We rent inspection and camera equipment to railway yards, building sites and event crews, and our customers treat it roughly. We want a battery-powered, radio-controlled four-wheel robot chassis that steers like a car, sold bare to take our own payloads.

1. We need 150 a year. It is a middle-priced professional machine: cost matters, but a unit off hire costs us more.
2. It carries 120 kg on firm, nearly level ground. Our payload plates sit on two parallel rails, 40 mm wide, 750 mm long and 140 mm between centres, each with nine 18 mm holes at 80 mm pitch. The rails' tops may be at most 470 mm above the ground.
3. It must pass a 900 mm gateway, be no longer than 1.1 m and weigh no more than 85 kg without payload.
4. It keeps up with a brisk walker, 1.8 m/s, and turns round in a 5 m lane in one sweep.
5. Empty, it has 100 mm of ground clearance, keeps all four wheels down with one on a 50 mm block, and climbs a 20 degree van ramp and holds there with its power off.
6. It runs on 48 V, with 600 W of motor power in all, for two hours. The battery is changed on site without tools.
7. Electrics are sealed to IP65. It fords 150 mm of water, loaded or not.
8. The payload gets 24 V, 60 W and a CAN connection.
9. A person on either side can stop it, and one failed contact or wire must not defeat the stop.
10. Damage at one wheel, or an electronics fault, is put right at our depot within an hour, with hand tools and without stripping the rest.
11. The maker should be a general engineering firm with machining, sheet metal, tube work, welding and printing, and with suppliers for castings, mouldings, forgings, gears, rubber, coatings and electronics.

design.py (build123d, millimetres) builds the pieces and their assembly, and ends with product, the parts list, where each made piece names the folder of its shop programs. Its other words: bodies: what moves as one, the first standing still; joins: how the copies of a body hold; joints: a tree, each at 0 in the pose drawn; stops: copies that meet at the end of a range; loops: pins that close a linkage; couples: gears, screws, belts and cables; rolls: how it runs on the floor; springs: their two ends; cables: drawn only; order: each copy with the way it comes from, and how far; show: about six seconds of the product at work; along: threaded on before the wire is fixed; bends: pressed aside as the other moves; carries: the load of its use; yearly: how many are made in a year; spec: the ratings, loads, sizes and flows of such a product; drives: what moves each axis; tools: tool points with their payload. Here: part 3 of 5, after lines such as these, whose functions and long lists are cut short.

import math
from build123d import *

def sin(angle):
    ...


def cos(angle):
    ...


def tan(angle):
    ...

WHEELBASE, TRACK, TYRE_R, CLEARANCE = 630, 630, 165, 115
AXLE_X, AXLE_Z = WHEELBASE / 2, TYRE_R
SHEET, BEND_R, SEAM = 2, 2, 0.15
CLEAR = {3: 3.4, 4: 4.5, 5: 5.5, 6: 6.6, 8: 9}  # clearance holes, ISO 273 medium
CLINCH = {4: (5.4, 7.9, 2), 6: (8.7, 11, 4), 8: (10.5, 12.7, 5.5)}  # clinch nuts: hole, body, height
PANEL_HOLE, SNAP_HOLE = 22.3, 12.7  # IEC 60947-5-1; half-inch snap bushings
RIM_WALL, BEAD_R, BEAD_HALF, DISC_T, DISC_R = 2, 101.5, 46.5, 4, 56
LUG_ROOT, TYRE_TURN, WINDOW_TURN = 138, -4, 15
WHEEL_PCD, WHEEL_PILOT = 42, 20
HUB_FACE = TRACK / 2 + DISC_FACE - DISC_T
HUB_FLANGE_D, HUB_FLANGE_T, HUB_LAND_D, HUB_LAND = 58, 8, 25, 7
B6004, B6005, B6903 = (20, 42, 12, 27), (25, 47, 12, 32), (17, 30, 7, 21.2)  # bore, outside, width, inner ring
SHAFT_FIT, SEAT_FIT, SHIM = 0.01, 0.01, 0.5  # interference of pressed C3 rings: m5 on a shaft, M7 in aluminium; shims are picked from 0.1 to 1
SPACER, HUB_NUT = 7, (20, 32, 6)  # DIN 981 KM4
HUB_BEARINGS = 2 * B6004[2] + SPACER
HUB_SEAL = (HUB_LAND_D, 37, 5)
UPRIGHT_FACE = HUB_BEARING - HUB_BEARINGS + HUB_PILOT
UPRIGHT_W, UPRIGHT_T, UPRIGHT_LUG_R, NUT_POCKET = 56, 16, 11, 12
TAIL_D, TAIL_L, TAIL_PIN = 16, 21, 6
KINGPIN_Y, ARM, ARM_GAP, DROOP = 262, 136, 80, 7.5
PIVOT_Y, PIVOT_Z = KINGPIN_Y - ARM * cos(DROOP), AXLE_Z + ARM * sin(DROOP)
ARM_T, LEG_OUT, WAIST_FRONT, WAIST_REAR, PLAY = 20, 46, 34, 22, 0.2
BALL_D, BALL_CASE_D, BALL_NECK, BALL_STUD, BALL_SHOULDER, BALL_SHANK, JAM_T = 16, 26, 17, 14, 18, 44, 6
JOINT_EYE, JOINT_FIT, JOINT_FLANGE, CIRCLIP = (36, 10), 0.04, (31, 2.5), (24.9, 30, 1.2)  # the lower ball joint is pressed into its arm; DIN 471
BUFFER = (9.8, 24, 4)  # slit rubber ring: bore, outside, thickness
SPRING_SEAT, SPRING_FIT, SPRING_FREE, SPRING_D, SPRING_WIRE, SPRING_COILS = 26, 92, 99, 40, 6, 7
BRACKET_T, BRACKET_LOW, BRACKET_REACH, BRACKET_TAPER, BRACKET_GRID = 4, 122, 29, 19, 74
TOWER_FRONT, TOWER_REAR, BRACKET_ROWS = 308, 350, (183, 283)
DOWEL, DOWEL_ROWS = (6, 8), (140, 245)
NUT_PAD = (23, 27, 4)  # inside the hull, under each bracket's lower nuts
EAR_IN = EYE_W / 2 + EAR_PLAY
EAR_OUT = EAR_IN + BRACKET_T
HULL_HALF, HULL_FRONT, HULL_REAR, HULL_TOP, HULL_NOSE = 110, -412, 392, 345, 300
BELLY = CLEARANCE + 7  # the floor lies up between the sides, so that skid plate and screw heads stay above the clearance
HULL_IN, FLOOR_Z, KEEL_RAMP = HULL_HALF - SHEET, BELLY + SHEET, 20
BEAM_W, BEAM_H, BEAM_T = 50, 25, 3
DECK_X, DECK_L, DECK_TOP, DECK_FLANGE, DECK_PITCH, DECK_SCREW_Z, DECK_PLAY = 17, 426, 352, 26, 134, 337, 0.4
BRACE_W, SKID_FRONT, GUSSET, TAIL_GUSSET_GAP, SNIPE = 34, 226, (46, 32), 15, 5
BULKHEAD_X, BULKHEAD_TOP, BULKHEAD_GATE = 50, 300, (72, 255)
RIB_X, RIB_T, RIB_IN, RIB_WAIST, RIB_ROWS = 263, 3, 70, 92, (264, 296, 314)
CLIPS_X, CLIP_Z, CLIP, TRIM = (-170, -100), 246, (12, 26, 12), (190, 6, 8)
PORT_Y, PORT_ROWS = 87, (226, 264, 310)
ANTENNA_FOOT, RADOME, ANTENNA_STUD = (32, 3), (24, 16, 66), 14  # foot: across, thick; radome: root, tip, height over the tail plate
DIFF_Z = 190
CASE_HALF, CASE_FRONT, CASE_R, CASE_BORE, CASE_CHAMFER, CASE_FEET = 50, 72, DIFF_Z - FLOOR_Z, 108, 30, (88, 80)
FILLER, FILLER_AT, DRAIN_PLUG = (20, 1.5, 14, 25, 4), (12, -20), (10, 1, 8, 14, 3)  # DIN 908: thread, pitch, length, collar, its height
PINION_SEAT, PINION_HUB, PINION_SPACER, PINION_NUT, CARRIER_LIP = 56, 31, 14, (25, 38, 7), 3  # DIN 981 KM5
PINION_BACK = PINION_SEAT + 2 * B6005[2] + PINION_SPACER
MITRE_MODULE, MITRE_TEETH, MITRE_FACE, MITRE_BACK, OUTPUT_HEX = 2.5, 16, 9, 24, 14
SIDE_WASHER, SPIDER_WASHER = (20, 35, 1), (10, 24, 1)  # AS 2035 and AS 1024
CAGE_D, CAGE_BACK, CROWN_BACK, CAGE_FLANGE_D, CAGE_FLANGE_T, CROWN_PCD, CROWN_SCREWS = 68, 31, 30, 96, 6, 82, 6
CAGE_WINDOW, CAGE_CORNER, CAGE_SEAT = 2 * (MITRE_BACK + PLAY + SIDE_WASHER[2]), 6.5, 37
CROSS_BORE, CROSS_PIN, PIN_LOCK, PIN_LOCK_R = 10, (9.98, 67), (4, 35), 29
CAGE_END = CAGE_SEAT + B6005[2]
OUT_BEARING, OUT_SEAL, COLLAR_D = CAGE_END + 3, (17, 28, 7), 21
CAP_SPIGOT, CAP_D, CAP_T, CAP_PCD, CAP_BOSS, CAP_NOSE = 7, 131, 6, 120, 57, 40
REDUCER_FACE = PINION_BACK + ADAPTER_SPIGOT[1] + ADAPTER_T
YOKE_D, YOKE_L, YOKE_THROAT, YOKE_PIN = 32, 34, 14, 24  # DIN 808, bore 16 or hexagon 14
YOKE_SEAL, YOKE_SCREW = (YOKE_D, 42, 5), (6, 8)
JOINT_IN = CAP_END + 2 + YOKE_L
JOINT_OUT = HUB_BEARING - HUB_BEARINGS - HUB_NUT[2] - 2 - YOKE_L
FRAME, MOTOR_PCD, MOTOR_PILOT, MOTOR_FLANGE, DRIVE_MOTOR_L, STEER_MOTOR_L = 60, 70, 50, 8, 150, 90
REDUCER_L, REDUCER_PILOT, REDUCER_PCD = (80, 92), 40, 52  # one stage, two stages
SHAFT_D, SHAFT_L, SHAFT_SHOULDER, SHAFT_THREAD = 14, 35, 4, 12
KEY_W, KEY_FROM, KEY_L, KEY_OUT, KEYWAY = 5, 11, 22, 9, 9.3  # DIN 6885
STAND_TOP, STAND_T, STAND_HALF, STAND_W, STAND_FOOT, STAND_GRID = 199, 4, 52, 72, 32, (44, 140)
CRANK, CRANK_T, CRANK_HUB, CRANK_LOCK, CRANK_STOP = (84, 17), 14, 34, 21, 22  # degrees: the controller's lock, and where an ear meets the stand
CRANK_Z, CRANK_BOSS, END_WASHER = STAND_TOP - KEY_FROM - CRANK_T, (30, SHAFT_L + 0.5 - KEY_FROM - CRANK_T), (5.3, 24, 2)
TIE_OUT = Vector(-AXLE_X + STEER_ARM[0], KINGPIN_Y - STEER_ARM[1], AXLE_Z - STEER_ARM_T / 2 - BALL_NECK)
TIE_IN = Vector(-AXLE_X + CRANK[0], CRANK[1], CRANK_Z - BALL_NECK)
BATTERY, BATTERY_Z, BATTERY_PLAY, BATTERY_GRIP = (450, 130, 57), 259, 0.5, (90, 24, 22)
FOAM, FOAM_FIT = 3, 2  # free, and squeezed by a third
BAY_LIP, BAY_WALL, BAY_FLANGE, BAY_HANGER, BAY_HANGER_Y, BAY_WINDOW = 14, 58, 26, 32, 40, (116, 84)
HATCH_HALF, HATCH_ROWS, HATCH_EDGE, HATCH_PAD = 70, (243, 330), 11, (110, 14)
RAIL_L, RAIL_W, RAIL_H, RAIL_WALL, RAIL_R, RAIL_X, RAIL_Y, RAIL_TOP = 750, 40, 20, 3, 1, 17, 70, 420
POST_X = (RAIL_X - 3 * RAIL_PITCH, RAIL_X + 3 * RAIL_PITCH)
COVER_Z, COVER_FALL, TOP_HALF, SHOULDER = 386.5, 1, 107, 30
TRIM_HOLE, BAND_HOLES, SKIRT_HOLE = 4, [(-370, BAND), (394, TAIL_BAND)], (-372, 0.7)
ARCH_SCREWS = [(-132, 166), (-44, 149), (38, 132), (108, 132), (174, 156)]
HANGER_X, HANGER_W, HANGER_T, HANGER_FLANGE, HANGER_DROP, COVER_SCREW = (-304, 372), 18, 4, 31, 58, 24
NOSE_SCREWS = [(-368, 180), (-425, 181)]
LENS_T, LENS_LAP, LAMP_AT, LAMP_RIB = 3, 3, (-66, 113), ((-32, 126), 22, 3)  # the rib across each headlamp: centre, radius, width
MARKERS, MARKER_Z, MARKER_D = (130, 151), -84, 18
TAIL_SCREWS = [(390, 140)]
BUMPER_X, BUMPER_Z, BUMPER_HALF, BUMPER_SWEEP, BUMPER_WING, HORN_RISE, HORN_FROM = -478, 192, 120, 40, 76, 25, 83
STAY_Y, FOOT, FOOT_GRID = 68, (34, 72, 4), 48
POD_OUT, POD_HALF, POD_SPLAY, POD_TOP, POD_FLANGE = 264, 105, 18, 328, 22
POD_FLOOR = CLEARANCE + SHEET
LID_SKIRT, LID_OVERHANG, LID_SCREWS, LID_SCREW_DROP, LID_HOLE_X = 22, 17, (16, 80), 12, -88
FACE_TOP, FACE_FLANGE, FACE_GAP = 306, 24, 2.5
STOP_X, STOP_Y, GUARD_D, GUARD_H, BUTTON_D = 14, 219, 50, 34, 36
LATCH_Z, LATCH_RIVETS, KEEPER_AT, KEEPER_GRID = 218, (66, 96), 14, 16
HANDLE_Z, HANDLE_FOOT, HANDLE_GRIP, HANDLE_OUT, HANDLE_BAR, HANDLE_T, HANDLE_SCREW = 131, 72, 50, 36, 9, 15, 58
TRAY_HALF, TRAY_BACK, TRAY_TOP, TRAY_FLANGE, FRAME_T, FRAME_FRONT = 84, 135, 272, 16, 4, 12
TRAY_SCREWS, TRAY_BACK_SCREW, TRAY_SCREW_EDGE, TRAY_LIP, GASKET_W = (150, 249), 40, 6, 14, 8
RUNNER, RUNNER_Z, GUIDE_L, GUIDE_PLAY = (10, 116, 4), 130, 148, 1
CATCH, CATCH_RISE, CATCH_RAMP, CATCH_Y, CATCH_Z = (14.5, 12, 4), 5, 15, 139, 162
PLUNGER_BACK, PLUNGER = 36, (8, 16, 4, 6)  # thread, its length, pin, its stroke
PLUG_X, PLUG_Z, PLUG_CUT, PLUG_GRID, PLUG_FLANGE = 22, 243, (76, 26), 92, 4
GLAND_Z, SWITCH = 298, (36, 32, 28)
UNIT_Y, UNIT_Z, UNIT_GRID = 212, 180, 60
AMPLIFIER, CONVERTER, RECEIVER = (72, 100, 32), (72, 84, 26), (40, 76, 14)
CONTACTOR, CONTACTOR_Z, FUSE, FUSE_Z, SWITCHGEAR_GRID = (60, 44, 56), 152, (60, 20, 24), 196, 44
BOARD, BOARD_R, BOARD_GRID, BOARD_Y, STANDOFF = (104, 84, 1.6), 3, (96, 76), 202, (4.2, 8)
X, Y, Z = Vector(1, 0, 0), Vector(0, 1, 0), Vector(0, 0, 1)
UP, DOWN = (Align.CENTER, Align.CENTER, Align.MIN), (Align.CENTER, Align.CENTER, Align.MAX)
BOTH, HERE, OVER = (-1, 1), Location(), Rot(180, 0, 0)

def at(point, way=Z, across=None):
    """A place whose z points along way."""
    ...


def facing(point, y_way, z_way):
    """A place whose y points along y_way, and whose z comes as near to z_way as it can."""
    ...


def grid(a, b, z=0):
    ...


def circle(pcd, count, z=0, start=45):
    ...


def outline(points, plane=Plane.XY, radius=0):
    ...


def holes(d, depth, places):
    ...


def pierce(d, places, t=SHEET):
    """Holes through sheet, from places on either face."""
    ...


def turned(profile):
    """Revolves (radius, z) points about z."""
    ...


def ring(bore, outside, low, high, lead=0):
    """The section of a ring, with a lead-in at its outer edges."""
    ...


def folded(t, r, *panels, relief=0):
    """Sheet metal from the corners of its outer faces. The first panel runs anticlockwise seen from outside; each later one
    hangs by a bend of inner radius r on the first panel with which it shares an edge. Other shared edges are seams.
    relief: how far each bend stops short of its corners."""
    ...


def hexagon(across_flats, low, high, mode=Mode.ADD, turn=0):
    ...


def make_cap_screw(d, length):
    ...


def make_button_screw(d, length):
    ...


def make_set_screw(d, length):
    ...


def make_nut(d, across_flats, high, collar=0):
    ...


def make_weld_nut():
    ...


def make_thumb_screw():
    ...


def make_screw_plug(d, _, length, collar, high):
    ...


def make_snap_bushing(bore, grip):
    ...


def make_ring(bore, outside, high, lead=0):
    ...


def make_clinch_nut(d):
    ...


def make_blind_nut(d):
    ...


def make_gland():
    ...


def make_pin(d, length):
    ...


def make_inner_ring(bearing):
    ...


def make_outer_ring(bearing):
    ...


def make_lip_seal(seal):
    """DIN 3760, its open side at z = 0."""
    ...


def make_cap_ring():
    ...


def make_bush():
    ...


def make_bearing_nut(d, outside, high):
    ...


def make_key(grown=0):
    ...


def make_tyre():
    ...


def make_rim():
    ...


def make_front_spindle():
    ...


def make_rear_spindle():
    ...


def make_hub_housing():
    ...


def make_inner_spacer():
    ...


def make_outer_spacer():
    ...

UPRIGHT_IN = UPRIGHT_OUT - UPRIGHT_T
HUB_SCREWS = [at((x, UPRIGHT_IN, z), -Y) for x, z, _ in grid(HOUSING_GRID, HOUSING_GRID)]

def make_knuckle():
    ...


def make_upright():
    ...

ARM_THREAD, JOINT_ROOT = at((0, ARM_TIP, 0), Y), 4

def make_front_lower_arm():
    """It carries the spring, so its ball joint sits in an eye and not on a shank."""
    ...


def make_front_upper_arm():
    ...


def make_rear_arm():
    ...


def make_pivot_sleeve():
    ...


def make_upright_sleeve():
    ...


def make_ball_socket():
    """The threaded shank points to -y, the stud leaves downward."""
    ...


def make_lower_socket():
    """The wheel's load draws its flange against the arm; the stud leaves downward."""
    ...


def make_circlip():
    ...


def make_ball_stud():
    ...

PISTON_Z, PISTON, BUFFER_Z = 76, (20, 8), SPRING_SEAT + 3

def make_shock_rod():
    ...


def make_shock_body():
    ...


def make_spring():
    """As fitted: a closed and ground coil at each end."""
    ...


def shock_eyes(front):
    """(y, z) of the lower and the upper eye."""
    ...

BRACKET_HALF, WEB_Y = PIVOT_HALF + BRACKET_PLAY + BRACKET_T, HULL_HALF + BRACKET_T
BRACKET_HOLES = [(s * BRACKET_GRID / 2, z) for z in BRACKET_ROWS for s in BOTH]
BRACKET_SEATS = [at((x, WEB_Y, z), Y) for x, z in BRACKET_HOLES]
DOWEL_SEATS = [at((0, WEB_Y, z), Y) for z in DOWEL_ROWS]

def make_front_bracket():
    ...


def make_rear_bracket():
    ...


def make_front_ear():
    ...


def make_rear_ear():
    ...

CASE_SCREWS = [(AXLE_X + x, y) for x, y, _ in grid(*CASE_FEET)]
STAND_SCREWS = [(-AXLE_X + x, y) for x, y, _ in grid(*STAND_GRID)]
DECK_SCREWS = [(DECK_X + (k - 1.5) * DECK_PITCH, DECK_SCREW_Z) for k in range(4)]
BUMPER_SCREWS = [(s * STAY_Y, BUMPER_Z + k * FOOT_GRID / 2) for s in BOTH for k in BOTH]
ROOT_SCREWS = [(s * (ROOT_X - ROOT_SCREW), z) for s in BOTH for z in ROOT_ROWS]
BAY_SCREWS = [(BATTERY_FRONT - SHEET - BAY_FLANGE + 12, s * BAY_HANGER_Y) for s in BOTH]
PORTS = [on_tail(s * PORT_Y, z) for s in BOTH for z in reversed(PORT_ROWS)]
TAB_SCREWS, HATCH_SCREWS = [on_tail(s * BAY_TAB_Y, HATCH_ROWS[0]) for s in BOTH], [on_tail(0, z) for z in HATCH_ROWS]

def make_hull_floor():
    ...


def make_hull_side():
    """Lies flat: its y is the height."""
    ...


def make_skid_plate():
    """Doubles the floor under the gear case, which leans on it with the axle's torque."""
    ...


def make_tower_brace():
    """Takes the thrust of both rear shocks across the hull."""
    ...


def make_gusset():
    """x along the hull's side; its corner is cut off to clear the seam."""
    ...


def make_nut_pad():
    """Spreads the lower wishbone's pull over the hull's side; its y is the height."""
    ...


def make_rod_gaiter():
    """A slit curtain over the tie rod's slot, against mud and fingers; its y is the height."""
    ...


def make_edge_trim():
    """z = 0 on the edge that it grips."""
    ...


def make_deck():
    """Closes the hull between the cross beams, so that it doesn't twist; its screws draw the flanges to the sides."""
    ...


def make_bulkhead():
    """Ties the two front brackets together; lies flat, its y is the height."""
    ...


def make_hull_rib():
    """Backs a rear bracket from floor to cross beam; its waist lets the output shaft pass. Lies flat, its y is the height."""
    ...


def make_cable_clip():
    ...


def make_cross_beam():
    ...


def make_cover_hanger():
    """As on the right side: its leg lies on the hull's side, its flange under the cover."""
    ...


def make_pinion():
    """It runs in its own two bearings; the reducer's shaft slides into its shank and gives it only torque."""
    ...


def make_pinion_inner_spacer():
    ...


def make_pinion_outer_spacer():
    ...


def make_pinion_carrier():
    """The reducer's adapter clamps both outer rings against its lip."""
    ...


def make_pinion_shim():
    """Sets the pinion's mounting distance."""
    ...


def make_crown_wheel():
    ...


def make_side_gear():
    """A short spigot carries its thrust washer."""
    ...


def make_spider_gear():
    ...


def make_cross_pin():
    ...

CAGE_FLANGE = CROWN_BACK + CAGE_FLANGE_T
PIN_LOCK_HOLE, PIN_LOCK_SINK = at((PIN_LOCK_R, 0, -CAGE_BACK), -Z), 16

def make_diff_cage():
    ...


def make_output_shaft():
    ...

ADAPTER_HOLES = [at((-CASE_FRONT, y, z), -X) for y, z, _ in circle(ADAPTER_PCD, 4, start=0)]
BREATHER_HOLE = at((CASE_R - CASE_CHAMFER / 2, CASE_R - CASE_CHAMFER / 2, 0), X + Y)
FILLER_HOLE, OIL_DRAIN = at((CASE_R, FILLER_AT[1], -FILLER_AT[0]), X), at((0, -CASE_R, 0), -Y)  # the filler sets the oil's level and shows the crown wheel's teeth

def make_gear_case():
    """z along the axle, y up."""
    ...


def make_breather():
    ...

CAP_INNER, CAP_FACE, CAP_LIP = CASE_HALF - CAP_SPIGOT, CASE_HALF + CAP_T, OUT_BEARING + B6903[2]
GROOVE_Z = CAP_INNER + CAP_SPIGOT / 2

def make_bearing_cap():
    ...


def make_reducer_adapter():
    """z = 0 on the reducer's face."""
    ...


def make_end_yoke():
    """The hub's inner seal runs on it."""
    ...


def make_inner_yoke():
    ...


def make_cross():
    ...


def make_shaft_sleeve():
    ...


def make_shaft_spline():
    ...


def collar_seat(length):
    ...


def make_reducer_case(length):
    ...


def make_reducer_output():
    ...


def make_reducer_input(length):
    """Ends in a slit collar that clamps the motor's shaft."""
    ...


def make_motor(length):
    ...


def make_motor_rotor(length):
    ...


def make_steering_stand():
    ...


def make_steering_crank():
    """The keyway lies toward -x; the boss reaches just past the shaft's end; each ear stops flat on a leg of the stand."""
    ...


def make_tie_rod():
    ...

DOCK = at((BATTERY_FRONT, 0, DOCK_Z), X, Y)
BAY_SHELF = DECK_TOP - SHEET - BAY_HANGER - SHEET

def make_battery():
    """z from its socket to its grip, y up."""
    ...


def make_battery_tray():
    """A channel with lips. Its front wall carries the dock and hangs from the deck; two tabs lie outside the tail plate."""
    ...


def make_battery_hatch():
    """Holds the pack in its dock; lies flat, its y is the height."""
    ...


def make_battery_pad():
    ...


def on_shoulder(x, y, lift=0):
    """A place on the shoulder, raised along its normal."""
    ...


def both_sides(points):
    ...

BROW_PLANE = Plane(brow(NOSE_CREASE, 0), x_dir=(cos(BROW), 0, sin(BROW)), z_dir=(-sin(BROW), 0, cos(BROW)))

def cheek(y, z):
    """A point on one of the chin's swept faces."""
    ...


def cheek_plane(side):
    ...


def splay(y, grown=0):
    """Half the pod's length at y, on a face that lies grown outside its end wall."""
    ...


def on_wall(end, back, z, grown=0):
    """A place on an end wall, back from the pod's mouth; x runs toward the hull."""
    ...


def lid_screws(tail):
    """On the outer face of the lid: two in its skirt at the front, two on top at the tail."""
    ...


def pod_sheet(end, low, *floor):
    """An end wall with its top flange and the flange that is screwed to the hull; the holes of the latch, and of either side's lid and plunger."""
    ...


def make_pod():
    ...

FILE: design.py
def make_pod_wall():
    return pod_sheet(1, POD_FLOOR)


def make_right_lid():
    top, out, root = POD_TOP + SHEET, POD_OUT + 2 * SHEET + 0.5, HULL_HALF + 2
    plan = [(-splay(root, SHEET), root), (splay(root, LID_OVERHANG), root), (splay(out, LID_OVERHANG), out), (-splay(out, SHEET), out)]
    with BuildPart() as lid:
        add(folded(SHEET, BEND_R, [(*p, top) for p in plan], *[[(*a, top), (*b, top), (*b, top - LID_SKIRT), (*a, top - LID_SKIRT)] for a, b in zip(plan[1:], plan[2:] + plan[:1])]))
        pierce(CLEAR[4], lid_screws(1))
        pierce(PANEL_HOLE, [(STOP_X, STOP_Y, top)])
        pierce(TRIM_HOLE, [at((LID_HOLE_X, out, POD_TOP - LID_SCREW_DROP), Y)])
    return lid.part


def make_left_lid():
    return mirror(make_right_lid(), Plane.XZ)


FACE_Y, FACE_OUT = POD_OUT + SHEET, FACE_GAP + SHEET
HANDLE_SCREWS = [(s * HANDLE_SCREW, FACE_Y, HANDLE_Z) for s in BOTH]


def keeper_rivets(end):
    return [on_wall(end, KEEPER_AT, LATCH_Z + s * KEEPER_GRID / 2, FACE_OUT) for s in BOTH]


def make_drawer_face():
    def upright(s, y):
        return [(s * splay(y, FACE_OUT), y, z) for z in (CLEARANCE, FACE_TOP)]

    with BuildPart() as face:
        add(folded(SHEET, BEND_R, upright(-1, FACE_Y) + upright(1, FACE_Y)[::-1], *[upright(s, FACE_Y) + upright(s, FACE_Y - FACE_FLANGE)[::-1] for s in BOTH]))
        pierce(CLINCH[6][0], [at(p, Y) for p in HANDLE_SCREWS])
        pierce(3.1, [place for s in BOTH for place in keeper_rivets(s)])
    return face.part


FRAME_HALF, FRAME_BACK = TRAY_HALF + TRAY_FLANGE, TRAY_BACK - TRAY_FLANGE
TRAY_LID_SCREWS = [(s * x, y, TRAY_TOP) for s in BOTH for x, y in [(TRAY_BACK_SCREW, FRAME_BACK + TRAY_SCREW_EDGE), *[(FRAME_HALF - TRAY_SCREW_EDGE, y) for y in TRAY_SCREWS]]]
UNIT_SCREWS = [at((s * TRAY_HALF, UNIT_Y, UNIT_Z + k * UNIT_GRID / 2), X * s) for s in BOTH for k in BOTH]
SWITCHGEAR_SCREWS = [at((s * SWITCHGEAR_GRID / 2, TRAY_BACK, z), -Y) for z in (CONTACTOR_Z, FUSE_Z) for s in BOTH]
BOARD_SCREWS = [(x, BOARD_Y + y, POD_FLOOR) for x, y, _ in grid(*BOARD_GRID)]


def plug_screws(tail):
    return [at((tail * PLUG_X + s * PLUG_GRID / 2, TRAY_BACK, PLUG_Z), -Y) for s in BOTH]


def tray(tail):
    """Floor, back and sides; its two corner seams are welded tight, and the drawer's face closes its front."""
    plan, rim = [(TRAY_HALF, POD_OUT), (TRAY_HALF, TRAY_BACK), (-TRAY_HALF, TRAY_BACK), (-TRAY_HALF, POD_OUT)], TRAY_TOP - FRAME_T
    walls = [[Vector(*p, z) for p, z in ((a, POD_FLOOR), (b, POD_FLOOR), (b, rim), (a, rim))] for a, b in zip(plan, plan[1:])]
    with BuildPart() as box:
        add(folded(SHEET, BEND_R, [(*p, POD_FLOOR) for p in plan], *walls))
        with BuildSketch(Plane.XZ.offset(-TRAY_BACK)):
            with Locations((tail * PLUG_X, PLUG_Z)):
                RectangleRounded(*PLUG_CUT, 3)
        extrude(amount=-SHEET, mode=Mode.SUBTRACT)
        pierce(CLEAR[4], UNIT_SCREWS)
        pierce(CLINCH[4][0], plug_screws(tail))
    return box.part


def make_drive_tray():
    with BuildPart() as box:
        add(tray(-1))
        pierce(CLEAR[4], SWITCHGEAR_SCREWS)
    return box.part


def make_control_tray():
    with BuildPart() as box:
        add(tray(1))
        pierce(STANDOFF[0], BOARD_SCREWS)
    return box.part


def tray_mouth(grown=0):
    half, back, front = TRAY_HALF - SHEET + grown, TRAY_BACK + SHEET - grown, POD_OUT - FRAME_FRONT + grown
    return outline([(-half, back), (half, back), (half, front), (-half, front)], radius=3 + grown)


def make_tray_frame():
    """The gasket's seat; the lid's threads lie outside the gasket."""
    with BuildPart() as frame:
        with BuildSketch():
            add(outline([(-FRAME_HALF, FRAME_BACK), (FRAME_HALF, FRAME_BACK), (FRAME_HALF, POD_OUT), (-FRAME_HALF, POD_OUT)], radius=3))
            add(tray_mouth(), mode=Mode.SUBTRACT)
            with Locations(*[p[:2] for p in TRAY_LID_SCREWS]):
                Circle(2, mode=Mode.SUBTRACT)
        extrude(amount=FRAME_T)
    return frame.part


def make_tray_gasket():
    with BuildPart() as gasket:
        with BuildSketch():
            add(tray_mouth(GASKET_W))
            add(tray_mouth(), mode=Mode.SUBTRACT)
        extrude(amount=FOAM)
    return gasket.part


def make_tray_lid():
    """z = 0 on the gasket; the lip stiffens its front edge, which has no screws."""
    def border(y, z):
        return [(s * FRAME_HALF, y, z) for s in BOTH]

    front = POD_OUT - 0.5
    with BuildPart() as lid:
        add(folded(SHEET, BEND_R, border(front, 0) + border(FRAME_BACK, 0)[::-1], border(front, 0) + border(front, TRAY_LIP)[::-1]))
        pierce(CLEAR[4], [(x, y, 0) for x, y, _ in TRAY_LID_SCREWS])
    return lid.part


def make_runner():
    """x = 0 on the tray's side; its ends taper to lead it in."""
    wide, long, thick = RUNNER
    with BuildPart() as runner:
        extrude(outline([(0, -long / 2), (wide / 2, -long / 2), (wide, wide - long / 2), (wide, long / 2 - wide), (wide / 2, long / 2), (0, long / 2)]), thick)
    return runner.part


def make_drawer_catch():
    """x = 0 on the tray's side. Its hook meets the plunger's pin 70 mm out and passes the barrel; its ramp pushes the pin aside on the way in."""
    out, long, thick = CATCH
    nose = (out - CATCH_RISE, long - 1 - CATCH_RISE / tan(CATCH_RAMP))
    with BuildPart() as catch:
        extrude(outline([(0, 0), nose, (out, long - 1), (out, long + 2), (out - 6, long + 2 - 6 * tan(POD_SPLAY)), (0, long + 6)]), thick / 2, both=True)
    return catch.part


def make_plunger():
    """Index plunger; its knob is pulled to take the drawer right out."""
    d, length, pin, reach = PLUNGER
    with BuildPart() as plunger:
        turned([(0, 20), (7, 20), (9, 18), (9, 15), (4.5, 11), (4.5, 0), (d / 2, 0), (d / 2, -length), (pin / 2, -length), (pin / 2, 0.5 - length - reach), (pin / 2 - 0.5, -length - reach), (0, -length - reach)])
        hexagon(13, 0, 4)
    return plunger.part


def make_drawer_guide():
    """Stands on the pod's floor and hooks over a runner."""
    def border(x, z):
        return [(x, s * GUIDE_L / 2, z) for s in BOTH]

    web, top = TRAY_HALF + RUNNER[0] + GUIDE_PLAY + SHEET, RUNNER_Z + RUNNER[2] + GUIDE_PLAY + SHEET
    with BuildPart() as guide:
        add(folded(SHEET, BEND_R, border(web, POD_FLOOR) + border(web, top)[::-1], border(web, top) + border(TRAY_HALF + GUIDE_PLAY, top)[::-1]))
    return guide.part


HANDLE_SEAT, HANDLE_SINK = 8, 11


def make_handle():
    """y = 0 on the drawer's face."""
    half = [(HANDLE_FOOT, 0), (HANDLE_FOOT, HANDLE_SEAT), (HANDLE_GRIP, HANDLE_OUT), (0, HANDLE_OUT), (0, HANDLE_OUT - HANDLE_BAR), (HANDLE_GRIP - 5, HANDLE_OUT - HANDLE_BAR), (HANDLE_SCREW - 7, HANDLE_SEAT + 4), (HANDLE_SCREW - 7, 0)]
    with BuildPart() as handle:
        with BuildSketch() as plan:
            Polygon(*half, align=None)
            mirror(about=Plane.YZ)
            fillet([v for v in plan.vertices() if v.Y > 1 and abs(v.X) > 1], 6)
        extrude(amount=HANDLE_T / 2, both=True)
        places = [at((s * HANDLE_SCREW, HANDLE_OUT, 0), Y) for s in BOTH]
        holes(CLEAR[6], HANDLE_OUT, places)
        holes(HANDLE_SINK, HANDLE_OUT - HANDLE_SEAT, places)
    return handle.part


HOOK = (4, 10)


def make_latch():
    """Toggle latch, closed; x from the pod's mouth toward the hull, z off the wall."""
    first, last = LATCH_RIVETS
    height = FACE_OUT + 6.5
    with BuildPart() as latch:
        with Locations(((first + last) / 2, 0, 0)):
            Box(last - first + 14, 22, SHEET, align=UP)
        with Locations(*[((first + last) / 2, s * 10, 0) for s in BOTH]):
            Box(20, 2, 15, align=UP)
        with BuildSketch(Plane.XZ):
            Polygon((first - 10, 7), (first - 10, 16), (last - 6, 16), (last + 12, 11), (last + 12, 8), (last - 8, 11), (first + 6, 7), align=None)
        extrude(amount=9, both=True)
        with Locations(*[(x, 0, 5) for x in LATCH_RIVETS]):
            Cylinder(4, 15, align=UP, mode=Mode.SUBTRACT)
        with Locations(at((KEEPER_AT + 13, 0, height), X)):
            Cylinder(2, first - KEEPER_AT - 21, align=UP)
        with Locations((KEEPER_AT + 4.5, 0, height)):
            Torus(8.5, 2)
        holes(3.1, SHEET, [(x, 0, SHEET) for x in LATCH_RIVETS])
    return latch.part


def make_keeper():
    with BuildPart() as keeper:
        with BuildSketch():
            RectangleRounded(16, KEEPER_GRID + 12, 3)
        extrude(amount=SHEET)
        Cylinder(HOOK[0] / 2, HOOK[1], align=UP)
        holes(3.1, SHEET, [(0, s * KEEPER_GRID / 2, SHEET) for s in BOTH])
    return keeper.part


# ---------------------------------------------------------------- switches, sockets and electrical units
def make_stop_guard():
    with BuildPart() as guard:
        turned([(PANEL_HOLE / 2, 0), (GUARD_D / 2, 0), (GUARD_D / 2, GUARD_H), (GUARD_D / 2 - 3, GUARD_H), (GUARD_D / 2 - 3, 3), (PANEL_HOLE / 2, 3)])
        for turn in (-45, 45):
            with BuildSketch(Plane.XZ.rotated((0, 0, turn))):
                with Locations((0, GUARD_H + 9)):
                    RectangleRounded(27, 2 * GUARD_H, 5)
            extrude(amount=GUARD_D, both=True, mode=Mode.SUBTRACT)
    return guard.part


STOP_DEPTH = 38


def make_stop_switch():
    with BuildPart() as switch:
        turned([(0, 12), (14, 12), (14.5, 3), (11, 3), (11, -14), (10, -14), (10, -STOP_DEPTH), (0, -STOP_DEPTH)])
    return switch.part


def make_stop_button():
    with BuildPart() as button:
        with BuildSketch(Plane.XZ):
            with BuildLine():
                RadiusArc((0, GUARD_H + 1), (BUTTON_D / 2, GUARD_H - 2), 56)
                Polyline((BUTTON_D / 2, GUARD_H - 2), (BUTTON_D / 2, GUARD_H - 10), (12, GUARD_H - 13), (12, 12), (0, 12), (0, GUARD_H + 1))
            make_face()
        revolve(axis=Axis.Z)
    return button.part


PORT_DEPTH = 34


def make_panel_unit():
    """A capped socket or a fuse holder, for a 22 mm hole."""
    with BuildPart() as unit:
        turned([(0, 12), (13, 12), (14, 11), (14, 3), (16, 3), (16, 0), (11, 0), (11, -14), (10, -14), (10, -PORT_DEPTH), (0, -PORT_DEPTH)])
    return unit.part


def make_antenna():
    """The whole radiator stands outside the hull, in its plastic radome; only the stud with the lead's socket passes the 22 mm hole."""
    (foot, thick), (root, tip, high) = ANTENNA_FOOT, RADOME
    with BuildPart() as antenna:
        turned([(0, high), (tip / 2, high), (root / 2, thick), (foot / 2, thick), (foot / 2, 0), (11, 0), (11, -ANTENNA_STUD), (0, -ANTENNA_STUD)])
        fillet(antenna.edges().sort_by(Axis.Z)[-1], tip / 4)
    return antenna.part


SWITCH_NECK = 7


def make_main_switch():
    """Its body lies behind the panel; its neck and lever pass through a 22 mm hole."""
    with BuildPart() as switch:
        with BuildSketch(Plane.XY.offset(-SHEET)):
            RectangleRounded(*SWITCH[:2], 5)
        extrude(amount=-SWITCH[2])
        turned(ring(0, 22, -SHEET, SWITCH_NECK))
        with BuildSketch(Plane.XY.offset(SWITCH_NECK)):
            SlotOverall(20, 7)
        extrude(amount=9)
    return switch.part


PLUG_IN, PLUG_NOSE, SOCKET_SHELL = 14, 16, 20


def connector_half(shell, high):
    """z = 0 on the outside of its panel; its body reaches through the cut-out."""
    with BuildPart() as half:
        with BuildSketch():
            RectangleRounded(PLUG_GRID + 14, PLUG_CUT[1] + 10, 4)
        extrude(amount=PLUG_FLANGE)
        with BuildSketch():
            RectangleRounded(PLUG_CUT[0] + shell, PLUG_CUT[1] + shell, 5 + shell / 2)
        extrude(amount=high)
        with BuildSketch():
            RectangleRounded(PLUG_CUT[0] - 0.6, PLUG_CUT[1] - 0.6, 3)
        extrude(amount=-PLUG_IN)
        holes(CLEAR[4], PLUG_FLANGE, [(s * PLUG_GRID / 2, 0, PLUG_FLANGE) for s in BOTH])
    return half.part


def make_hull_plug():
    with BuildPart() as plug:
        add(connector_half(0, PLUG_NOSE))
        chamfer(plug.edges().group_by(Axis.Z)[-1], 3)
    return plug.part


def make_drawer_socket():
    with BuildPart() as socket:
        add(connector_half(5, SOCKET_SHELL))
        with BuildSketch(Plane.XY.offset(SOCKET_SHELL)):
            RectangleRounded(PLUG_CUT[0] + 0.2, PLUG_CUT[1] + 0.2, 5.1)
        extrude(amount=PLUG_FLANGE + 3 - SOCKET_SHELL, mode=Mode.SUBTRACT)
    return socket.part


UNIT_THREAD = 8


def make_unit(size, pitch, fins=0):
    """A closed unit that is screwed on from behind; z off the wall."""
    wide, high, deep = size
    with BuildPart() as unit:
        with BuildSketch():
            RectangleRounded(wide, high, 3)
        extrude(amount=deep)
        if fins:
            with Locations((0, 0, deep)):
                with GridLocations(wide / (fins + 1), 0, fins, 1):
                    Box(3, high - 30, 4, align=DOWN, mode=Mode.SUBTRACT)
        holes(4, UNIT_THREAD, [at((s * pitch[0] / 2, s * pitch[1] / 2, 0), -Z) for s in BOTH])
    return unit.part


def make_controller_board():
    with BuildPart() as board:
        with BuildSketch():
            RectangleRounded(*BOARD[:2], BOARD_R)
            with GridLocations(*BOARD_GRID, 2, 2):
                Circle(1.6, mode=Mode.SUBTRACT)
        extrude(amount=BOARD[2])
    return board.part


# ---------------------------------------------------------------- places
CORNERS = [(end, side) for end in BOTH for side in BOTH]  # front left, front right, rear left, rear right
FRONT, REAR = CORNERS[:2], CORNERS[2:]
COVER = Pos(0, 0, COVER_Z) * Rot(0, COVER_FALL, 0)
BUMPER = Pos(BUMPER_X, 0, BUMPER_Z)
DIFF = Vector(AXLE_X, 0, DIFF_Z)
CAGE, CASE, PINION = at(DIFF, Y, X), at(DIFF, -Y, X), at(DIFF, -X, Y)
REDUCERS = [at(DIFF - X * REDUCER_FACE, X, Y), at((-AXLE_X, 0, STAND_TOP), -Z, -X)]  # drive, steering
MOTORS = [place * Pos(0, 0, -length) * Rot(0, 0, turn) for place, length, turn in zip(REDUCERS, REDUCER_L, (90, -90))]
COLLARS = [place * collar_seat(length) for place, length in zip(REDUCERS, REDUCER_L)]
CRANK_END = REDUCERS[1] * Pos(0, 0, KEY_FROM + CRANK_T + CRANK_BOSS[1])
CRANK_AT = Pos(-AXLE_X, 0, CRANK_Z)
PINION_RINGS = [PINION * Pos(0, 0, z) for z in (PINION_SEAT, PINION_BACK - B6005[2])]
BOARD_AT = Pos(0, BOARD_Y, POD_FLOOR + STANDOFF[1])
LAMPS = [BROW_PLANE.location * Pos(LAMP_AT[0], s * LAMP_AT[1], -SHEET - LENS_T) for s in BOTH]

MARKER_AT = [at(cheek(s * y, MARKER_Z), cheek_plane(s).z_dir) for s in BOTH for y in MARKERS]
STOPS = [Pos(STOP_X, s * STOP_Y, POD_TOP + SHEET) for s in BOTH]
ARCH_AT, MASK_AT = ([COVER * on_shoulder(*p, lift) for p in both_sides(points)] for points, lift in ((ARCH_SCREWS, 0), (NOSE_SCREWS, SHEET)))
TAIL_AT = [COVER * on_shoulder(*p, SHEET) for p in both_sides(TAIL_SCREWS)]


def behind(place, depth):
    """Where the nut of a screw at place sits."""
    return place * Pos(0, 0, -depth) * OVER


def flank(side):
    return Rot(0, 0, 0 if side > 0 else 180)


def corner(end, side):
    return Pos(end * AXLE_X, 0, 0) * flank(side)


def arm_at(end, side, level):
    return Pos(end * AXLE_X, side * PIVOT_Y, PIVOT_Z + level * ARM_GAP / 2) * Rot(-DROOP if side > 0 else 180 + DROOP, 0, 0)


def arm_way(side):
    return Vector(0, side * cos(DROOP), -sin(DROOP))


def ball(end, side, level):
    return Vector(end * AXLE_X, side * KINGPIN_Y, AXLE_Z + level * ARM_GAP / 2)


def upright_at(end, side):
    return Pos(ball(end, side, 0)) * Rot(0 if side > 0 else 180, 0, 0)


def hub_at(end, side, z=0):
    return at((end * AXLE_X, side * (HUB_FACE + z), AXLE_Z), Y * side, X)


def eyes(end, side):
    return [Vector(end * AXLE_X, side * y, z) for y, z in shock_eyes(end < 0)]


def shock_at(end, side):
    low, high = eyes(end, side)
    return at(low, high - low, X)


def axle_at(side, z=0):
    return at(DIFF + Y * side * z, Y * side, X)


def shaft(side):
    """The centres of a half shaft's two joints, its direction, and the axis of its own ears."""
    inner, outer = DIFF + Y * side * JOINT_IN, Vector(AXLE_X, side * JOINT_OUT, AXLE_Z)
    way = (outer - inner).normalized()
    return inner, outer, way, way.cross(X)


def tie(side):
    """A tie rod's two ball centres, each with the direction that leads away from the rod."""
    inner, outer = (Vector(p.X, side * p.Y, p.Z) for p in (TIE_IN, TIE_OUT))
    way = (outer - inner).normalized()
    return [(inner, -way), (outer, way)]


def unit_at(side, wall):
    return flank(side) * at((wall * (TRAY_HALF - SHEET), UNIT_Y, UNIT_Z), -X * wall, Y)


def switchgear_at(z):
    return flank(-1) * at((0, TRAY_BACK + SHEET, z), Y, X)


def copies(part, places):
    return [(place if isinstance(place, Location) else Pos(place)) * part for place in places]


INNER_ENDS, OUTER_ENDS = zip(*map(tie, BOTH))
LANDS = -HUB_FLANGE_T - HUB_LAND
HUB_RINGS = [hub_at(*c, LANDS - z) for c in CORNERS for z in (B6004[2], HUB_BEARINGS)]
PIVOTS = [arm_at(*c, level) for c in CORNERS for level in BOTH]
OUTER_PIVOTS = [Pos(ball(*c, level)) for c in REAR for level in BOTH]
BRACKET_BOLTS = [corner(end, side) * p for end, side in CORNERS for p in BRACKET_SEATS]
PADDED = [z == BRACKET_ROWS[0] for _ in CORNERS for _, z in BRACKET_HOLES]
NUT_PADS = [at(behind(p, BRACKET_T + SHEET).position, -Plane(p).z_dir, X) for p, padded in zip(BRACKET_BOLTS, PADDED) if padded]
BRACKET_NUTS = [behind(p, BRACKET_T + SHEET + NUT_PAD[2] * padded) for p, padded in zip(BRACKET_BOLTS, PADDED)]
BULKHEADS = [at((-AXLE_X + s * BULKHEAD_X - SHEET / 2, 0, 0), X, Y) for s in BOTH]
RIBS = [at((RIB_X + RIB_T * (s < 0), 0, 0), X * s, Y * s) for s in BOTH]
RIB_BUSHINGS = [at((RIB_X, s * PORT_Y, z), -X) for s, rows in ((-1, RIB_ROWS), (1, RIB_ROWS[::2])) for z in rows]
BUMPER_BOLTS = [at((HULL_FRONT - FOOT[2], y, z), -X) for y, z in BUMPER_SCREWS]
DECK_BOLTS = [at((x, s * HULL_HALF, z), Y * s) for s in BOTH for x, z in DECK_SCREWS]
ROOT_BOLTS = [flank(s) * at((x, HULL_IN, z), -Y) for s in BOTH for x, z in ROOT_SCREWS]
PLUNGERS = [flank(s) * on_wall(s, PLUNGER_BACK, CATCH_Z) for s in BOTH]
RAIL_SEATS = [Pos(x, s * RAIL_Y, HULL_TOP) for x in POST_X for s in BOTH]
LID_BOLTS = [flank(s) * p for s in BOTH for p in lid_screws(s)]
SOCKET_BOLTS = [flank(s) * p * Pos(0, 0, PLUG_FLANGE) for s in BOTH for p in plug_screws(s)]
PLUGS = [at((PLUG_X, s * HULL_HALF, PLUG_Z), Y * s, X) for s in BOTH]
PLUG_BOLTS = [p * Pos(k * PLUG_GRID / 2, 0, PLUG_FLANGE) for p in PLUGS + [DOCK] for k in BOTH]
GLANDS = [at((STOP_X, s * HULL_HALF, GLAND_Z), Y * s, X) for s in BOTH]
GUSSETS = [at((HULL_REAR - SHEET, s * HULL_IN, BRACKET_ROWS[0] + k * TAIL_GUSSET_GAP - s * SHEET / 2), Z * s, -X) for s in BOTH for k in BOTH]
RUNNERS = [flank(s) * Pos(0, (TRAY_BACK + POD_OUT) / 2, RUNNER_Z) * flank(k) * Pos(TRAY_HALF, 0) for s in BOTH for k in BOTH]
TRAY_BOLTS = [flank(s) * Pos(p) * Pos(0, 0, FOAM_FIT + SHEET) for s in BOTH for p in TRAY_LID_SCREWS]
HANDLE_BOLTS = [flank(s) * at(p, Y) * Pos(0, 0, HANDLE_SEAT) for s in BOTH for p in HANDLE_SCREWS]

if __name__ == "__main__":
    lock_nut, jam_nut, clinch_nut = make_nut(8, 13, 6.8, 2.4), make_nut(12, 18, JAM_T), make_clinch_nut(4)
    weld_nut, plate_screw, large_clinch_nut = make_weld_nut(), make_button_screw(4, 10), make_clinch_nut(6)
    small_screw, bush, socket, stud = make_button_screw(4, 8), make_bush(), make_ball_socket(), make_ball_stud()
    assembly = Compound(children=[
        HERE * make_hull_floor(),  # Hull floor-1
        *copies(make_hull_side(), [at((0, y, 0), -Y, X) for y in (-HULL_IN, HULL_HALF)]),  # Hull side
        *copies(make_cross_beam(), [(x, 0, HULL_TOP) for x in POST_X]),  # Cross beam
        *copies(weld_nut, [behind(p, BEAM_T) for p in RAIL_SEATS]),  # Weld nut
        Pos(0, 0, BELLY - SHEET) * make_skid_plate(),  # Skid plate-1
        Pos(AXLE_X, 0, HULL_TOP - BEAM_T) * make_tower_brace(),  # Tower brace-1
        *copies(make_gusset(), GUSSETS),  # Gusset
        *copies(make_cover_hanger(), [COVER * Pos(x, 0, -SHEET) * flank(s) for s in BOTH for x in HANGER_X]),  # Cover hanger
        *copies(make_pod(), map(flank, BOTH)),  # Pod
        *copies(make_pod_wall(), map(flank, BOTH)),  # Pod wall
        *copies(make_drawer_guide(), [flank(s) * Pos(0, POD_OUT - 4 - GUIDE_L / 2) * flank(k) for s in BOTH for k in BOTH]),  # Drawer guide
        *copies(large_clinch_nut, [behind(p, 2 * SHEET) for p in ROOT_BOLTS]),  # Pod nut
        *copies(make_button_screw(6, 10), ROOT_BOLTS),  # Pod screw
        *copies(make_clinch_nut(PLUNGER[0]), [behind(p, SHEET) for p in PLUNGERS]),  # Plunger nut
        *copies(make_plunger(), PLUNGERS),  # Drawer plunger
        *copies(make_bulkhead(), BULKHEADS),  # Bulkhead
        *copies(make_edge_trim(), [(p.position.X + SHEET / 2, 0, BULKHEAD_TOP) for p in BULKHEADS]),  # Edge trim
        *copies(make_hull_rib(), RIBS),  # Hull rib
        *copies(make_snap_bushing(9, RIB_T), RIB_BUSHINGS),  # Cable bushing
        *copies(make_rod_gaiter(), [at((0, y, 0), -Y, X) for y in (-HULL_HALF, HULL_HALF + SHEET)]),  # Rod gaiter
        HERE * make_deck(),  # Deck-1
        *copies(large_clinch_nut, [behind(p, 2 * SHEET + DECK_PLAY) for p in DECK_BOLTS]),  # Deck nut
        *copies(make_button_screw(6, 12), DECK_BOLTS),  # Deck screw
        *copies(make_cable_clip(), [at((x, s * HULL_IN, CLIP_Z), -Y * s, X) for s in BOTH for x in CLIPS_X]),  # Cable clip

        CASE * make_gear_case(),  # Gear case-1
        CASE * BREATHER_HOLE * make_breather(),  # Breather-1
        CASE * FILLER_HOLE * make_screw_plug(*FILLER),  # Filler plug-1
        CASE * OIL_DRAIN * make_screw_plug(*DRAIN_PLUG),  # Drain plug-1
        CAGE * make_diff_cage(),  # Differential cage-1
        CAGE * make_crown_wheel(),  # Crown wheel-1
        *copies(make_cap_screw(6, 12), [CAGE * Pos(p) for p in circle(CROWN_PCD, CROWN_SCREWS, CAGE_FLANGE, 0)]),  # Crown screw
        *copies(make_side_gear(), map(axle_at, BOTH)),  # Side gear
        *copies(make_spider_gear(), [at(DIFF, X * s, Y) for s in BOTH]),  # Spider gear
        *copies(make_ring(*SIDE_WASHER), [axle_at(s, MITRE_BACK + PLAY) for s in BOTH]),  # Side washer
        *copies(make_ring(*SPIDER_WASHER), [at(DIFF + X * s * (MITRE_BACK + PLAY), X * s) for s in BOTH]),  # Spider washer
        at(DIFF - X * CROSS_PIN[1] / 2, X, Y) * make_cross_pin(),  # Cross pin-1
        CAGE * PIN_LOCK_HOLE * make_cap_screw(*PIN_LOCK),  # Pin lock screw-1
        *copies(make_inner_ring(B6005), [axle_at(s, CAGE_SEAT) for s in BOTH]),  # Cage bearing inner
        *copies(make_outer_ring(B6005), [axle_at(s, CAGE_SEAT) for s in BOTH]),  # Cage bearing outer
        *copies(make_output_shaft(), map(axle_at, BOTH)),  # Output shaft
        *copies(make_inner_ring(B6903), [axle_at(s, OUT_BEARING) for s in BOTH]),  # Output bearing inner
        *copies(make_outer_ring(B6903), [axle_at(s, OUT_BEARING) for s in BOTH]),  # Output bearing outer
        *copies(make_bearing_cap(), map(axle_at, BOTH)),  # Bearing cap
        *copies(make_ring(37, B6005[1] - 0.2, SHIM), [axle_at(s, CAGE_END) for s in BOTH]),  # Cage shim
        *copies(make_cap_ring(), [axle_at(s, GROOVE_Z) for s in BOTH]),  # Cap O-ring
        *copies(make_lip_seal(OUT_SEAL), [axle_at(s, CAP_LIP + 1) for s in BOTH]),  # Output seal
        *copies(make_cap_screw(5, 16), [axle_at(s) * Pos(p) for s in BOTH for p in circle(CAP_PCD, 4, CAP_FACE)]),  # Cap screw
        PINION * make_pinion(),  # Pinion-1
        PINION * make_pinion_carrier(),  # Pinion carrier-1
        PINION * Pos(0, 0, CASE_FRONT) * make_pinion_shim(),  # Pinion shim-1
        *copies(make_inner_ring(B6005), PINION_RINGS),  # Pinion bearing inner
        *copies(make_outer_ring(B6005), PINION_RINGS),  # Pinion bearing outer
        PINION_RINGS[0] * Pos(0, 0, B6005[2]) * make_pinion_inner_spacer(),  # Pinion inner spacer-1
        PINION_RINGS[0] * Pos(0, 0, B6005[2]) * make_pinion_outer_spacer(),  # Pinion outer spacer-1
        PINION * Pos(0, 0, PINION_BACK) * make_bearing_nut(*PINION_NUT),  # Pinion nut-1
        REDUCERS[0] * make_reducer_adapter(),  # Reducer adapter-1
        *copies(make_cap_screw(6, 45), [CASE * p * Pos(0, 0, REDUCER_FACE - CASE_FRONT) for p in ADAPTER_HOLES]),  # Adapter screw
        *copies(make_button_screw(8, 16), [at((x, y, BELLY - SHEET), -Z) for x, y in CASE_SCREWS]),  # Case screw
        REDUCERS[0] * make_reducer_case(REDUCER_L[0]),  # Drive reducer-1
        REDUCERS[0] * make_reducer_output(),  # Drive reducer output-1
        REDUCERS[0] * make_reducer_input(REDUCER_L[0]),  # Drive reducer input-1
        MOTORS[0] * make_motor(DRIVE_MOTOR_L),  # Drive motor-1
        MOTORS[0] * make_motor_rotor(DRIVE_MOTOR_L),  # Drive rotor-1
        REDUCERS[1] * make_reducer_case(REDUCER_L[1]),  # Steering reducer-1
        REDUCERS[1] * make_reducer_output(),  # Steering reducer output-1
        REDUCERS[1] * make_reducer_input(REDUCER_L[1]),  # Steering reducer input-1
        MOTORS[1] * make_motor(STEER_MOTOR_L),  # Steering motor-1
        MOTORS[1] * make_motor_rotor(STEER_MOTOR_L),  # Steering rotor-1
        *copies(make_cap_screw(4, 12), COLLARS),  # Collar screw
        *copies(make_key(), REDUCERS),  # Key
        REDUCERS[1] * Pos(0, 0, SHAFT_SHOULDER) * make_ring(SHAFT_D + 0.1, 20, KEY_FROM - SHAFT_SHOULDER),  # Shaft spacer-1
        *copies(make_cap_screw(5, 12), [place * Pos(p) for place in REDUCERS for p in circle(REDUCER_PCD, 4, STAND_T)]),  # Reducer screw
        *copies(make_cap_screw(5, 16), [place * at(p, -Z) for place in MOTORS for p in circle(MOTOR_PCD, 4, -MOTOR_FLANGE)]),  # Motor screw
        Pos(-AXLE_X, 0, STAND_TOP) * make_steering_stand(),  # Steering stand-1
        *copies(large_clinch_nut, [(x, y, FLOOR_Z + STAND_T) for x, y in STAND_SCREWS]),  # Stand nut
        *copies(make_button_screw(6, 12), [at((x, y, BELLY), -Z) for x, y in STAND_SCREWS]),  # Stand screw
        CRANK_AT * make_steering_crank(),  # Steering crank-1
        CRANK_END * make_ring(*END_WASHER),  # End washer-1
        CRANK_END * Pos(0, 0, END_WASHER[2]) * make_cap_screw(5, 12),  # End screw-1
        *copies(make_tie_rod(), [at(p - way * (BALL_SHOULDER + JAM_T), -way) for p, way in INNER_ENDS]),  # Tie rod
        *copies(socket, [facing(p, way, -Z) for p, way in INNER_ENDS]),  # Inner rod end socket
        *copies(stud, [at(p, -Z) for p, _ in INNER_ENDS]),  # Inner rod end stud
        *copies(jam_nut, [at(p - way * BALL_SHOULDER, -way) for p, way in INNER_ENDS]),  # Inner rod end nut
        *copies(socket, [facing(p, way, -Z) for p, way in OUTER_ENDS]),  # Outer rod end socket
        *copies(stud, [at(p, -Z) for p, _ in OUTER_ENDS]),  # Outer rod end stud
        *copies(jam_nut, [at(p - way * BALL_SHOULDER, -way) for p, way in OUTER_ENDS]),  # Outer rod end nut

        *copies(make_front_bracket(), [corner(*c) for c in FRONT]),  # Front bracket
        *copies(make_rear_bracket(), [corner(*c) for c in REAR]),  # Rear bracket
        *copies(make_front_ear(), [corner(*c) * at((x, *shock_eyes(True)[1]), X, Y) for c in FRONT for x in (EAR_IN, -EAR_OUT)]),  # Front shock ear
        *copies(make_rear_ear(), [corner(*c) * at((x, *shock_eyes(False)[1]), X, Y) for c in REAR for x in (EAR_IN, -EAR_OUT)]),  # Rear shock ear
        *copies(make_cap_screw(8, 20), BRACKET_BOLTS),  # Bracket screw
        *copies(make_nut_pad(), NUT_PADS),  # Nut pad
        *copies(weld_nut, BRACKET_NUTS),  # Bracket nut
        *copies(make_pin(DOWEL[0] + SHAFT_FIT, DOWEL[1]), [corner(*c) * p * OVER for c in CORNERS for p in DOWEL_SEATS]),  # Bracket dowel
        *copies(make_front_lower_arm(), [arm_at(*c, -1) for c in FRONT]),  # Front lower wishbone
        *copies(make_front_upper_arm(), [arm_at(*c, 1) for c in FRONT]),  # Front upper wishbone
        *copies(make_rear_arm(), PIVOTS[4:]),  # Rear wishbone
        *copies(bush, [p * at((s * LEG_OUT, 0, 0), X * s) for p in PIVOTS for s in BOTH]),  # Pivot bush
        *copies(make_pivot_sleeve(), [p * at((0, 0, 0), X * s) for p in PIVOTS for s in BOTH]),  # Pivot sleeve
        *copies(make_cap_screw(8, 120), [p * at((BRACKET_HALF, 0, 0), X) for p in PIVOTS]),  # Pivot bolt
        *copies(lock_nut, [p * at((-BRACKET_HALF, 0, 0), -X) for p in PIVOTS]),  # Pivot nut
        *copies(make_knuckle(), [upright_at(*c) for c in FRONT]),  # Knuckle
        *copies(socket, [facing(ball(*c, 1), arm_way(c[1]), Z) for c in FRONT]),  # Ball joint socket
        *copies(stud, [ball(*c, 1) for c in FRONT]),  # Ball joint stud
        *copies(jam_nut, [arm_at(*c, 1) * ARM_THREAD for c in FRONT]),  # Ball joint nut
        *copies(make_lower_socket(), [facing(ball(*c, -1), arm_way(c[1]), -Z) for c in FRONT]),  # Lower joint socket
        *copies(stud, [at(ball(*c, -1), -Z) for c in FRONT]),  # Lower joint stud
        *copies(make_circlip(), [facing(ball(*c, -1), arm_way(c[1]), Z) * Pos(0, 0, JOINT_EYE[1] / 2) for c in FRONT]),  # Lower joint circlip
        *copies(make_upright(), [upright_at(*c) for c in REAR]),  # Upright
        *copies(bush, [p * at((s * UPRIGHT_W / 2, 0, 0), X * s) for p in OUTER_PIVOTS for s in BOTH]),  # Upright bush
        *copies(make_upright_sleeve(), [p * at((0, 0, 0), X * s) for p in OUTER_PIVOTS for s in BOTH]),  # Upright sleeve
        *copies(make_cap_screw(8, 110), [p * at((LEG_OUT, 0, 0), X) for p in OUTER_PIVOTS]),  # Upright bolt
        *copies(lock_nut, [p * at((-LEG_OUT, 0, 0), -X) for p in OUTER_PIVOTS]),  # Upright nut
        *copies(make_shock_body(), [shock_at(*c) for c in CORNERS]),  # Shock body
        *copies(make_shock_rod(), [shock_at(*c) for c in CORNERS]),  # Shock rod
        *copies(make_spring(), [shock_at(*c) * Pos(0, 0, SPRING_SEAT) for c in CORNERS]),  # Spring
        *copies(make_ring(*BUFFER), [shock_at(*c) * Pos(0, 0, BUFFER_Z) for c in CORNERS]),  # Bump buffer
        *copies(make_cap_screw(8, 35), [at(eyes(*c)[1] + X * EAR_OUT, X) for c in CORNERS]),  # Shock top bolt
        *copies(lock_nut, [at(eyes(*c)[1] - X * EAR_OUT, -X) for c in CORNERS]),  # Shock top nut
        *copies(make_cap_screw(8, 80), [at(eyes(*c)[0] + X * WAIST_FRONT, X) for c in FRONT]),  # Front shock bolt
        *copies(make_cap_screw(8, 55), [at(eyes(*c)[0] + X * WAIST_REAR, X) for c in REAR]),  # Rear shock bolt
        *copies(lock_nut, [at(eyes(*c)[0] - X * (WAIST_FRONT if c in FRONT else WAIST_REAR), -X) for c in CORNERS]),  # Shock foot nut

        *copies(make_front_spindle(), [hub_at(*c) for c in FRONT]),  # Front spindle
        *copies(make_rear_spindle(), [hub_at(*c) for c in REAR]),  # Rear spindle
        *copies(make_hub_housing(), [hub_at(*c, UPRIGHT_FACE - HUB_FACE) for c in CORNERS]),  # Hub housing
        *copies(make_lip_seal(HUB_SEAL), [hub_at(*c, LANDS + 1) for c in CORNERS]),  # Hub seal
        *copies(make_lip_seal(YOKE_SEAL), [upright_at(*c) * at((0, UPRIGHT_IN + YOKE_SEAL[2], 0), -Y) for c in REAR]),  # Yoke seal
        *copies(make_inner_ring(B6004), HUB_RINGS),  # Hub bearing inner
        *copies(make_outer_ring(B6004), HUB_RINGS),  # Hub bearing outer
        *copies(make_inner_spacer(), [p * Pos(0, 0, -SPACER) for p in HUB_RINGS[::2]]),  # Inner spacer
        *copies(make_outer_spacer(), [p * Pos(0, 0, -SPACER) for p in HUB_RINGS[::2]]),  # Outer spacer
        *copies(make_bearing_nut(*HUB_NUT), [p * OVER for p in HUB_RINGS[1::2]]),  # Hub nut
        *copies(make_cap_screw(6, 30), [upright_at(*c) * p for c in CORNERS for p in HUB_SCREWS]),  # Hub screw
        *copies(make_rim(), [hub_at(*c, TRACK / 2 - HUB_FACE) for c in CORNERS]),  # Rim
        *copies(make_tyre(), [at((end * AXLE_X, side * TRACK / 2, AXLE_Z), -Y, X) * Rot(0, 0, TYRE_TURN) for end, side in CORNERS]),  # Tyre
        *copies(make_button_screw(8, 12), [hub_at(*c) * Pos(p) for c in CORNERS for p in circle(WHEEL_PCD, 4, DISC_T)]),  # Wheel screw
        *copies(make_inner_yoke(), [at(shaft(s)[0], -Y * s, X) for s in BOTH]),  # Inner yoke
        *copies(make_end_yoke(), [at(shaft(s)[1], Y * s, X) for s in BOTH]),  # End yoke
        *copies(make_cross(), [at(shaft(s)[k], shaft(s)[2], X) for s in BOTH for k in (0, 1)]),  # Joint cross
        *copies(make_shaft_sleeve(), [at(shaft(s)[0], *shaft(s)[2:]) for s in BOTH]),  # Shaft sleeve
        *copies(make_shaft_spline(), [at(shaft(s)[1], -shaft(s)[2], shaft(s)[3]) for s in BOTH]),  # Shaft spline
        *copies(make_ring(TAIL_PIN - 2.4, TAIL_PIN + 0.04, YOKE_D, 0.5), [at(shaft(s)[1] + Y * s * YOKE_PIN - X * YOKE_D / 2, X) for s in BOTH]),  # Yoke pin
        *copies(make_set_screw(*YOKE_SCREW), [at(shaft(s)[0] - Y * s * YOKE_PIN + X * (OUTPUT_HEX / 2 + YOKE_SCREW[1]), X) for s in BOTH]),  # Set screw

        HERE * make_battery_tray(),  # Battery tray-1
        *copies(large_clinch_nut, [behind(p, SHEET) for p in TAB_SCREWS]),  # Tab nut
        *copies(make_button_screw(6, 10), [p * Pos(0, 0, SHEET) for p in TAB_SCREWS]),  # Tab screw
        *copies(large_clinch_nut, [at((x, y, BAY_SHELF), -Z) for x, y in BAY_SCREWS]),  # Shelf nut
        *copies(make_ring(CLEAR[6], 12, BAY_HANGER), [(x, y, BAY_SHELF + SHEET) for x, y in BAY_SCREWS]),  # Shelf spacer
        *copies(make_button_screw(6, 45), [(x, y, DECK_TOP) for x, y in BAY_SCREWS]),  # Shelf screw
        DOCK * make_battery(),  # Battery-1
        at((HULL_REAR, 0, 0), X, Y) * make_battery_hatch(),  # Battery hatch-1
        at((HULL_REAR, 0, BATTERY_Z + HATCH_PAD[1]), X, Y) * make_battery_pad(),  # Battery pad-1
        *copies(large_clinch_nut, [behind(p, SHEET) for p in HATCH_SCREWS]),  # Hatch nut
        *copies(make_thumb_screw(), [p * Pos(0, 0, SHEET) for p in HATCH_SCREWS]),  # Hatch screw
        PORTS[0] * make_main_switch(),  # Main switch-1
        PORTS[1] * make_panel_unit(),  # Charge fuse-1
        PORTS[2] * make_panel_unit(),  # Charge socket-1
        PORTS[3] * make_antenna(),  # Antenna-1
        PORTS[4] * make_panel_unit(),  # Payload fuse-1
        PORTS[5] * make_panel_unit(),  # Payload socket-1
        *copies(make_nut(22, 27, 5), [PORTS[0], *[behind(p, SHEET) for p in PORTS[1:] + STOPS]]),  # Panel nut
        DOCK * make_hull_plug(),  # Battery dock-1
        *copies(make_hull_plug(), PLUGS),  # Hull plug
        *copies(plate_screw, PLUG_BOLTS),  # Plug screw
        *copies(clinch_nut, [behind(p, PLUG_FLANGE + SHEET) for p in PLUG_BOLTS]),  # Plug nut
        *copies(make_gland(), GLANDS),  # Cable gland
        *copies(jam_nut, [behind(p, SHEET) for p in GLANDS]),  # Gland nut

        flank(-1) * make_drive_tray(),  # Drive tray-1
        flank(1) * make_control_tray(),  # Control tray-1
        *copies(make_drawer_face(), map(flank, BOTH)),  # Drawer face
        *copies(make_tray_frame(), [flank(s) * Pos(0, 0, TRAY_TOP - FRAME_T) for s in BOTH]),  # Tray frame
        *copies(make_runner(), RUNNERS),  # Runner
        *copies(make_drawer_catch(), [at((TRAY_HALF, s * CATCH_Y, CATCH_Z), Z * s, X) for s in BOTH]),  # Drawer catch
        *copies(make_tray_gasket(), [flank(s) * Pos(0, 0, TRAY_TOP) for s in BOTH]),  # Tray gasket
        *copies(make_tray_lid(), [flank(s) * Pos(0, 0, TRAY_TOP + FOAM_FIT) for s in BOTH]),  # Tray lid
        *copies(plate_screw, TRAY_BOLTS),  # Tray screw
        *copies(make_ring(4.3, 7, FOAM_FIT), [behind(p, SHEET) for p in TRAY_BOLTS]),  # Lid spacer
        *copies(make_handle(), [flank(s) * Pos(0, FACE_Y, HANDLE_Z) for s in BOTH]),  # Handle
        *copies(make_cap_screw(6, 16), HANDLE_BOLTS),  # Handle screw
        *copies(make_blind_nut(6), [behind(p, HANDLE_SEAT + SHEET) for p in HANDLE_BOLTS]),  # Handle nut
        *copies(make_drawer_socket(), [flank(s) * at((s * PLUG_X, TRAY_BACK, PLUG_Z), -Y, X) for s in BOTH]),  # Drawer socket
        *copies(plate_screw, SOCKET_BOLTS),  # Socket screw
        *copies(make_blind_nut(4), [behind(p, PLUG_FLANGE + SHEET) for p in SOCKET_BOLTS]),  # Socket nut
        *copies(make_unit(AMPLIFIER, (0, UNIT_GRID), 7), [unit_at(-1, wall) for wall in BOTH]),  # Servo drive
        unit_at(1, -1) * make_unit(CONVERTER, (0, UNIT_GRID), 7),  # Converter-1
        unit_at(1, 1) * make_unit(RECEIVER, (0, UNIT_GRID)),  # Receiver-1
        switchgear_at(CONTACTOR_Z) * make_unit(CONTACTOR, (SWITCHGEAR_GRID, 0)),  # Contactor-1
        switchgear_at(FUSE_Z) * make_unit(FUSE, (SWITCHGEAR_GRID, 0)),  # Fuse holder-1
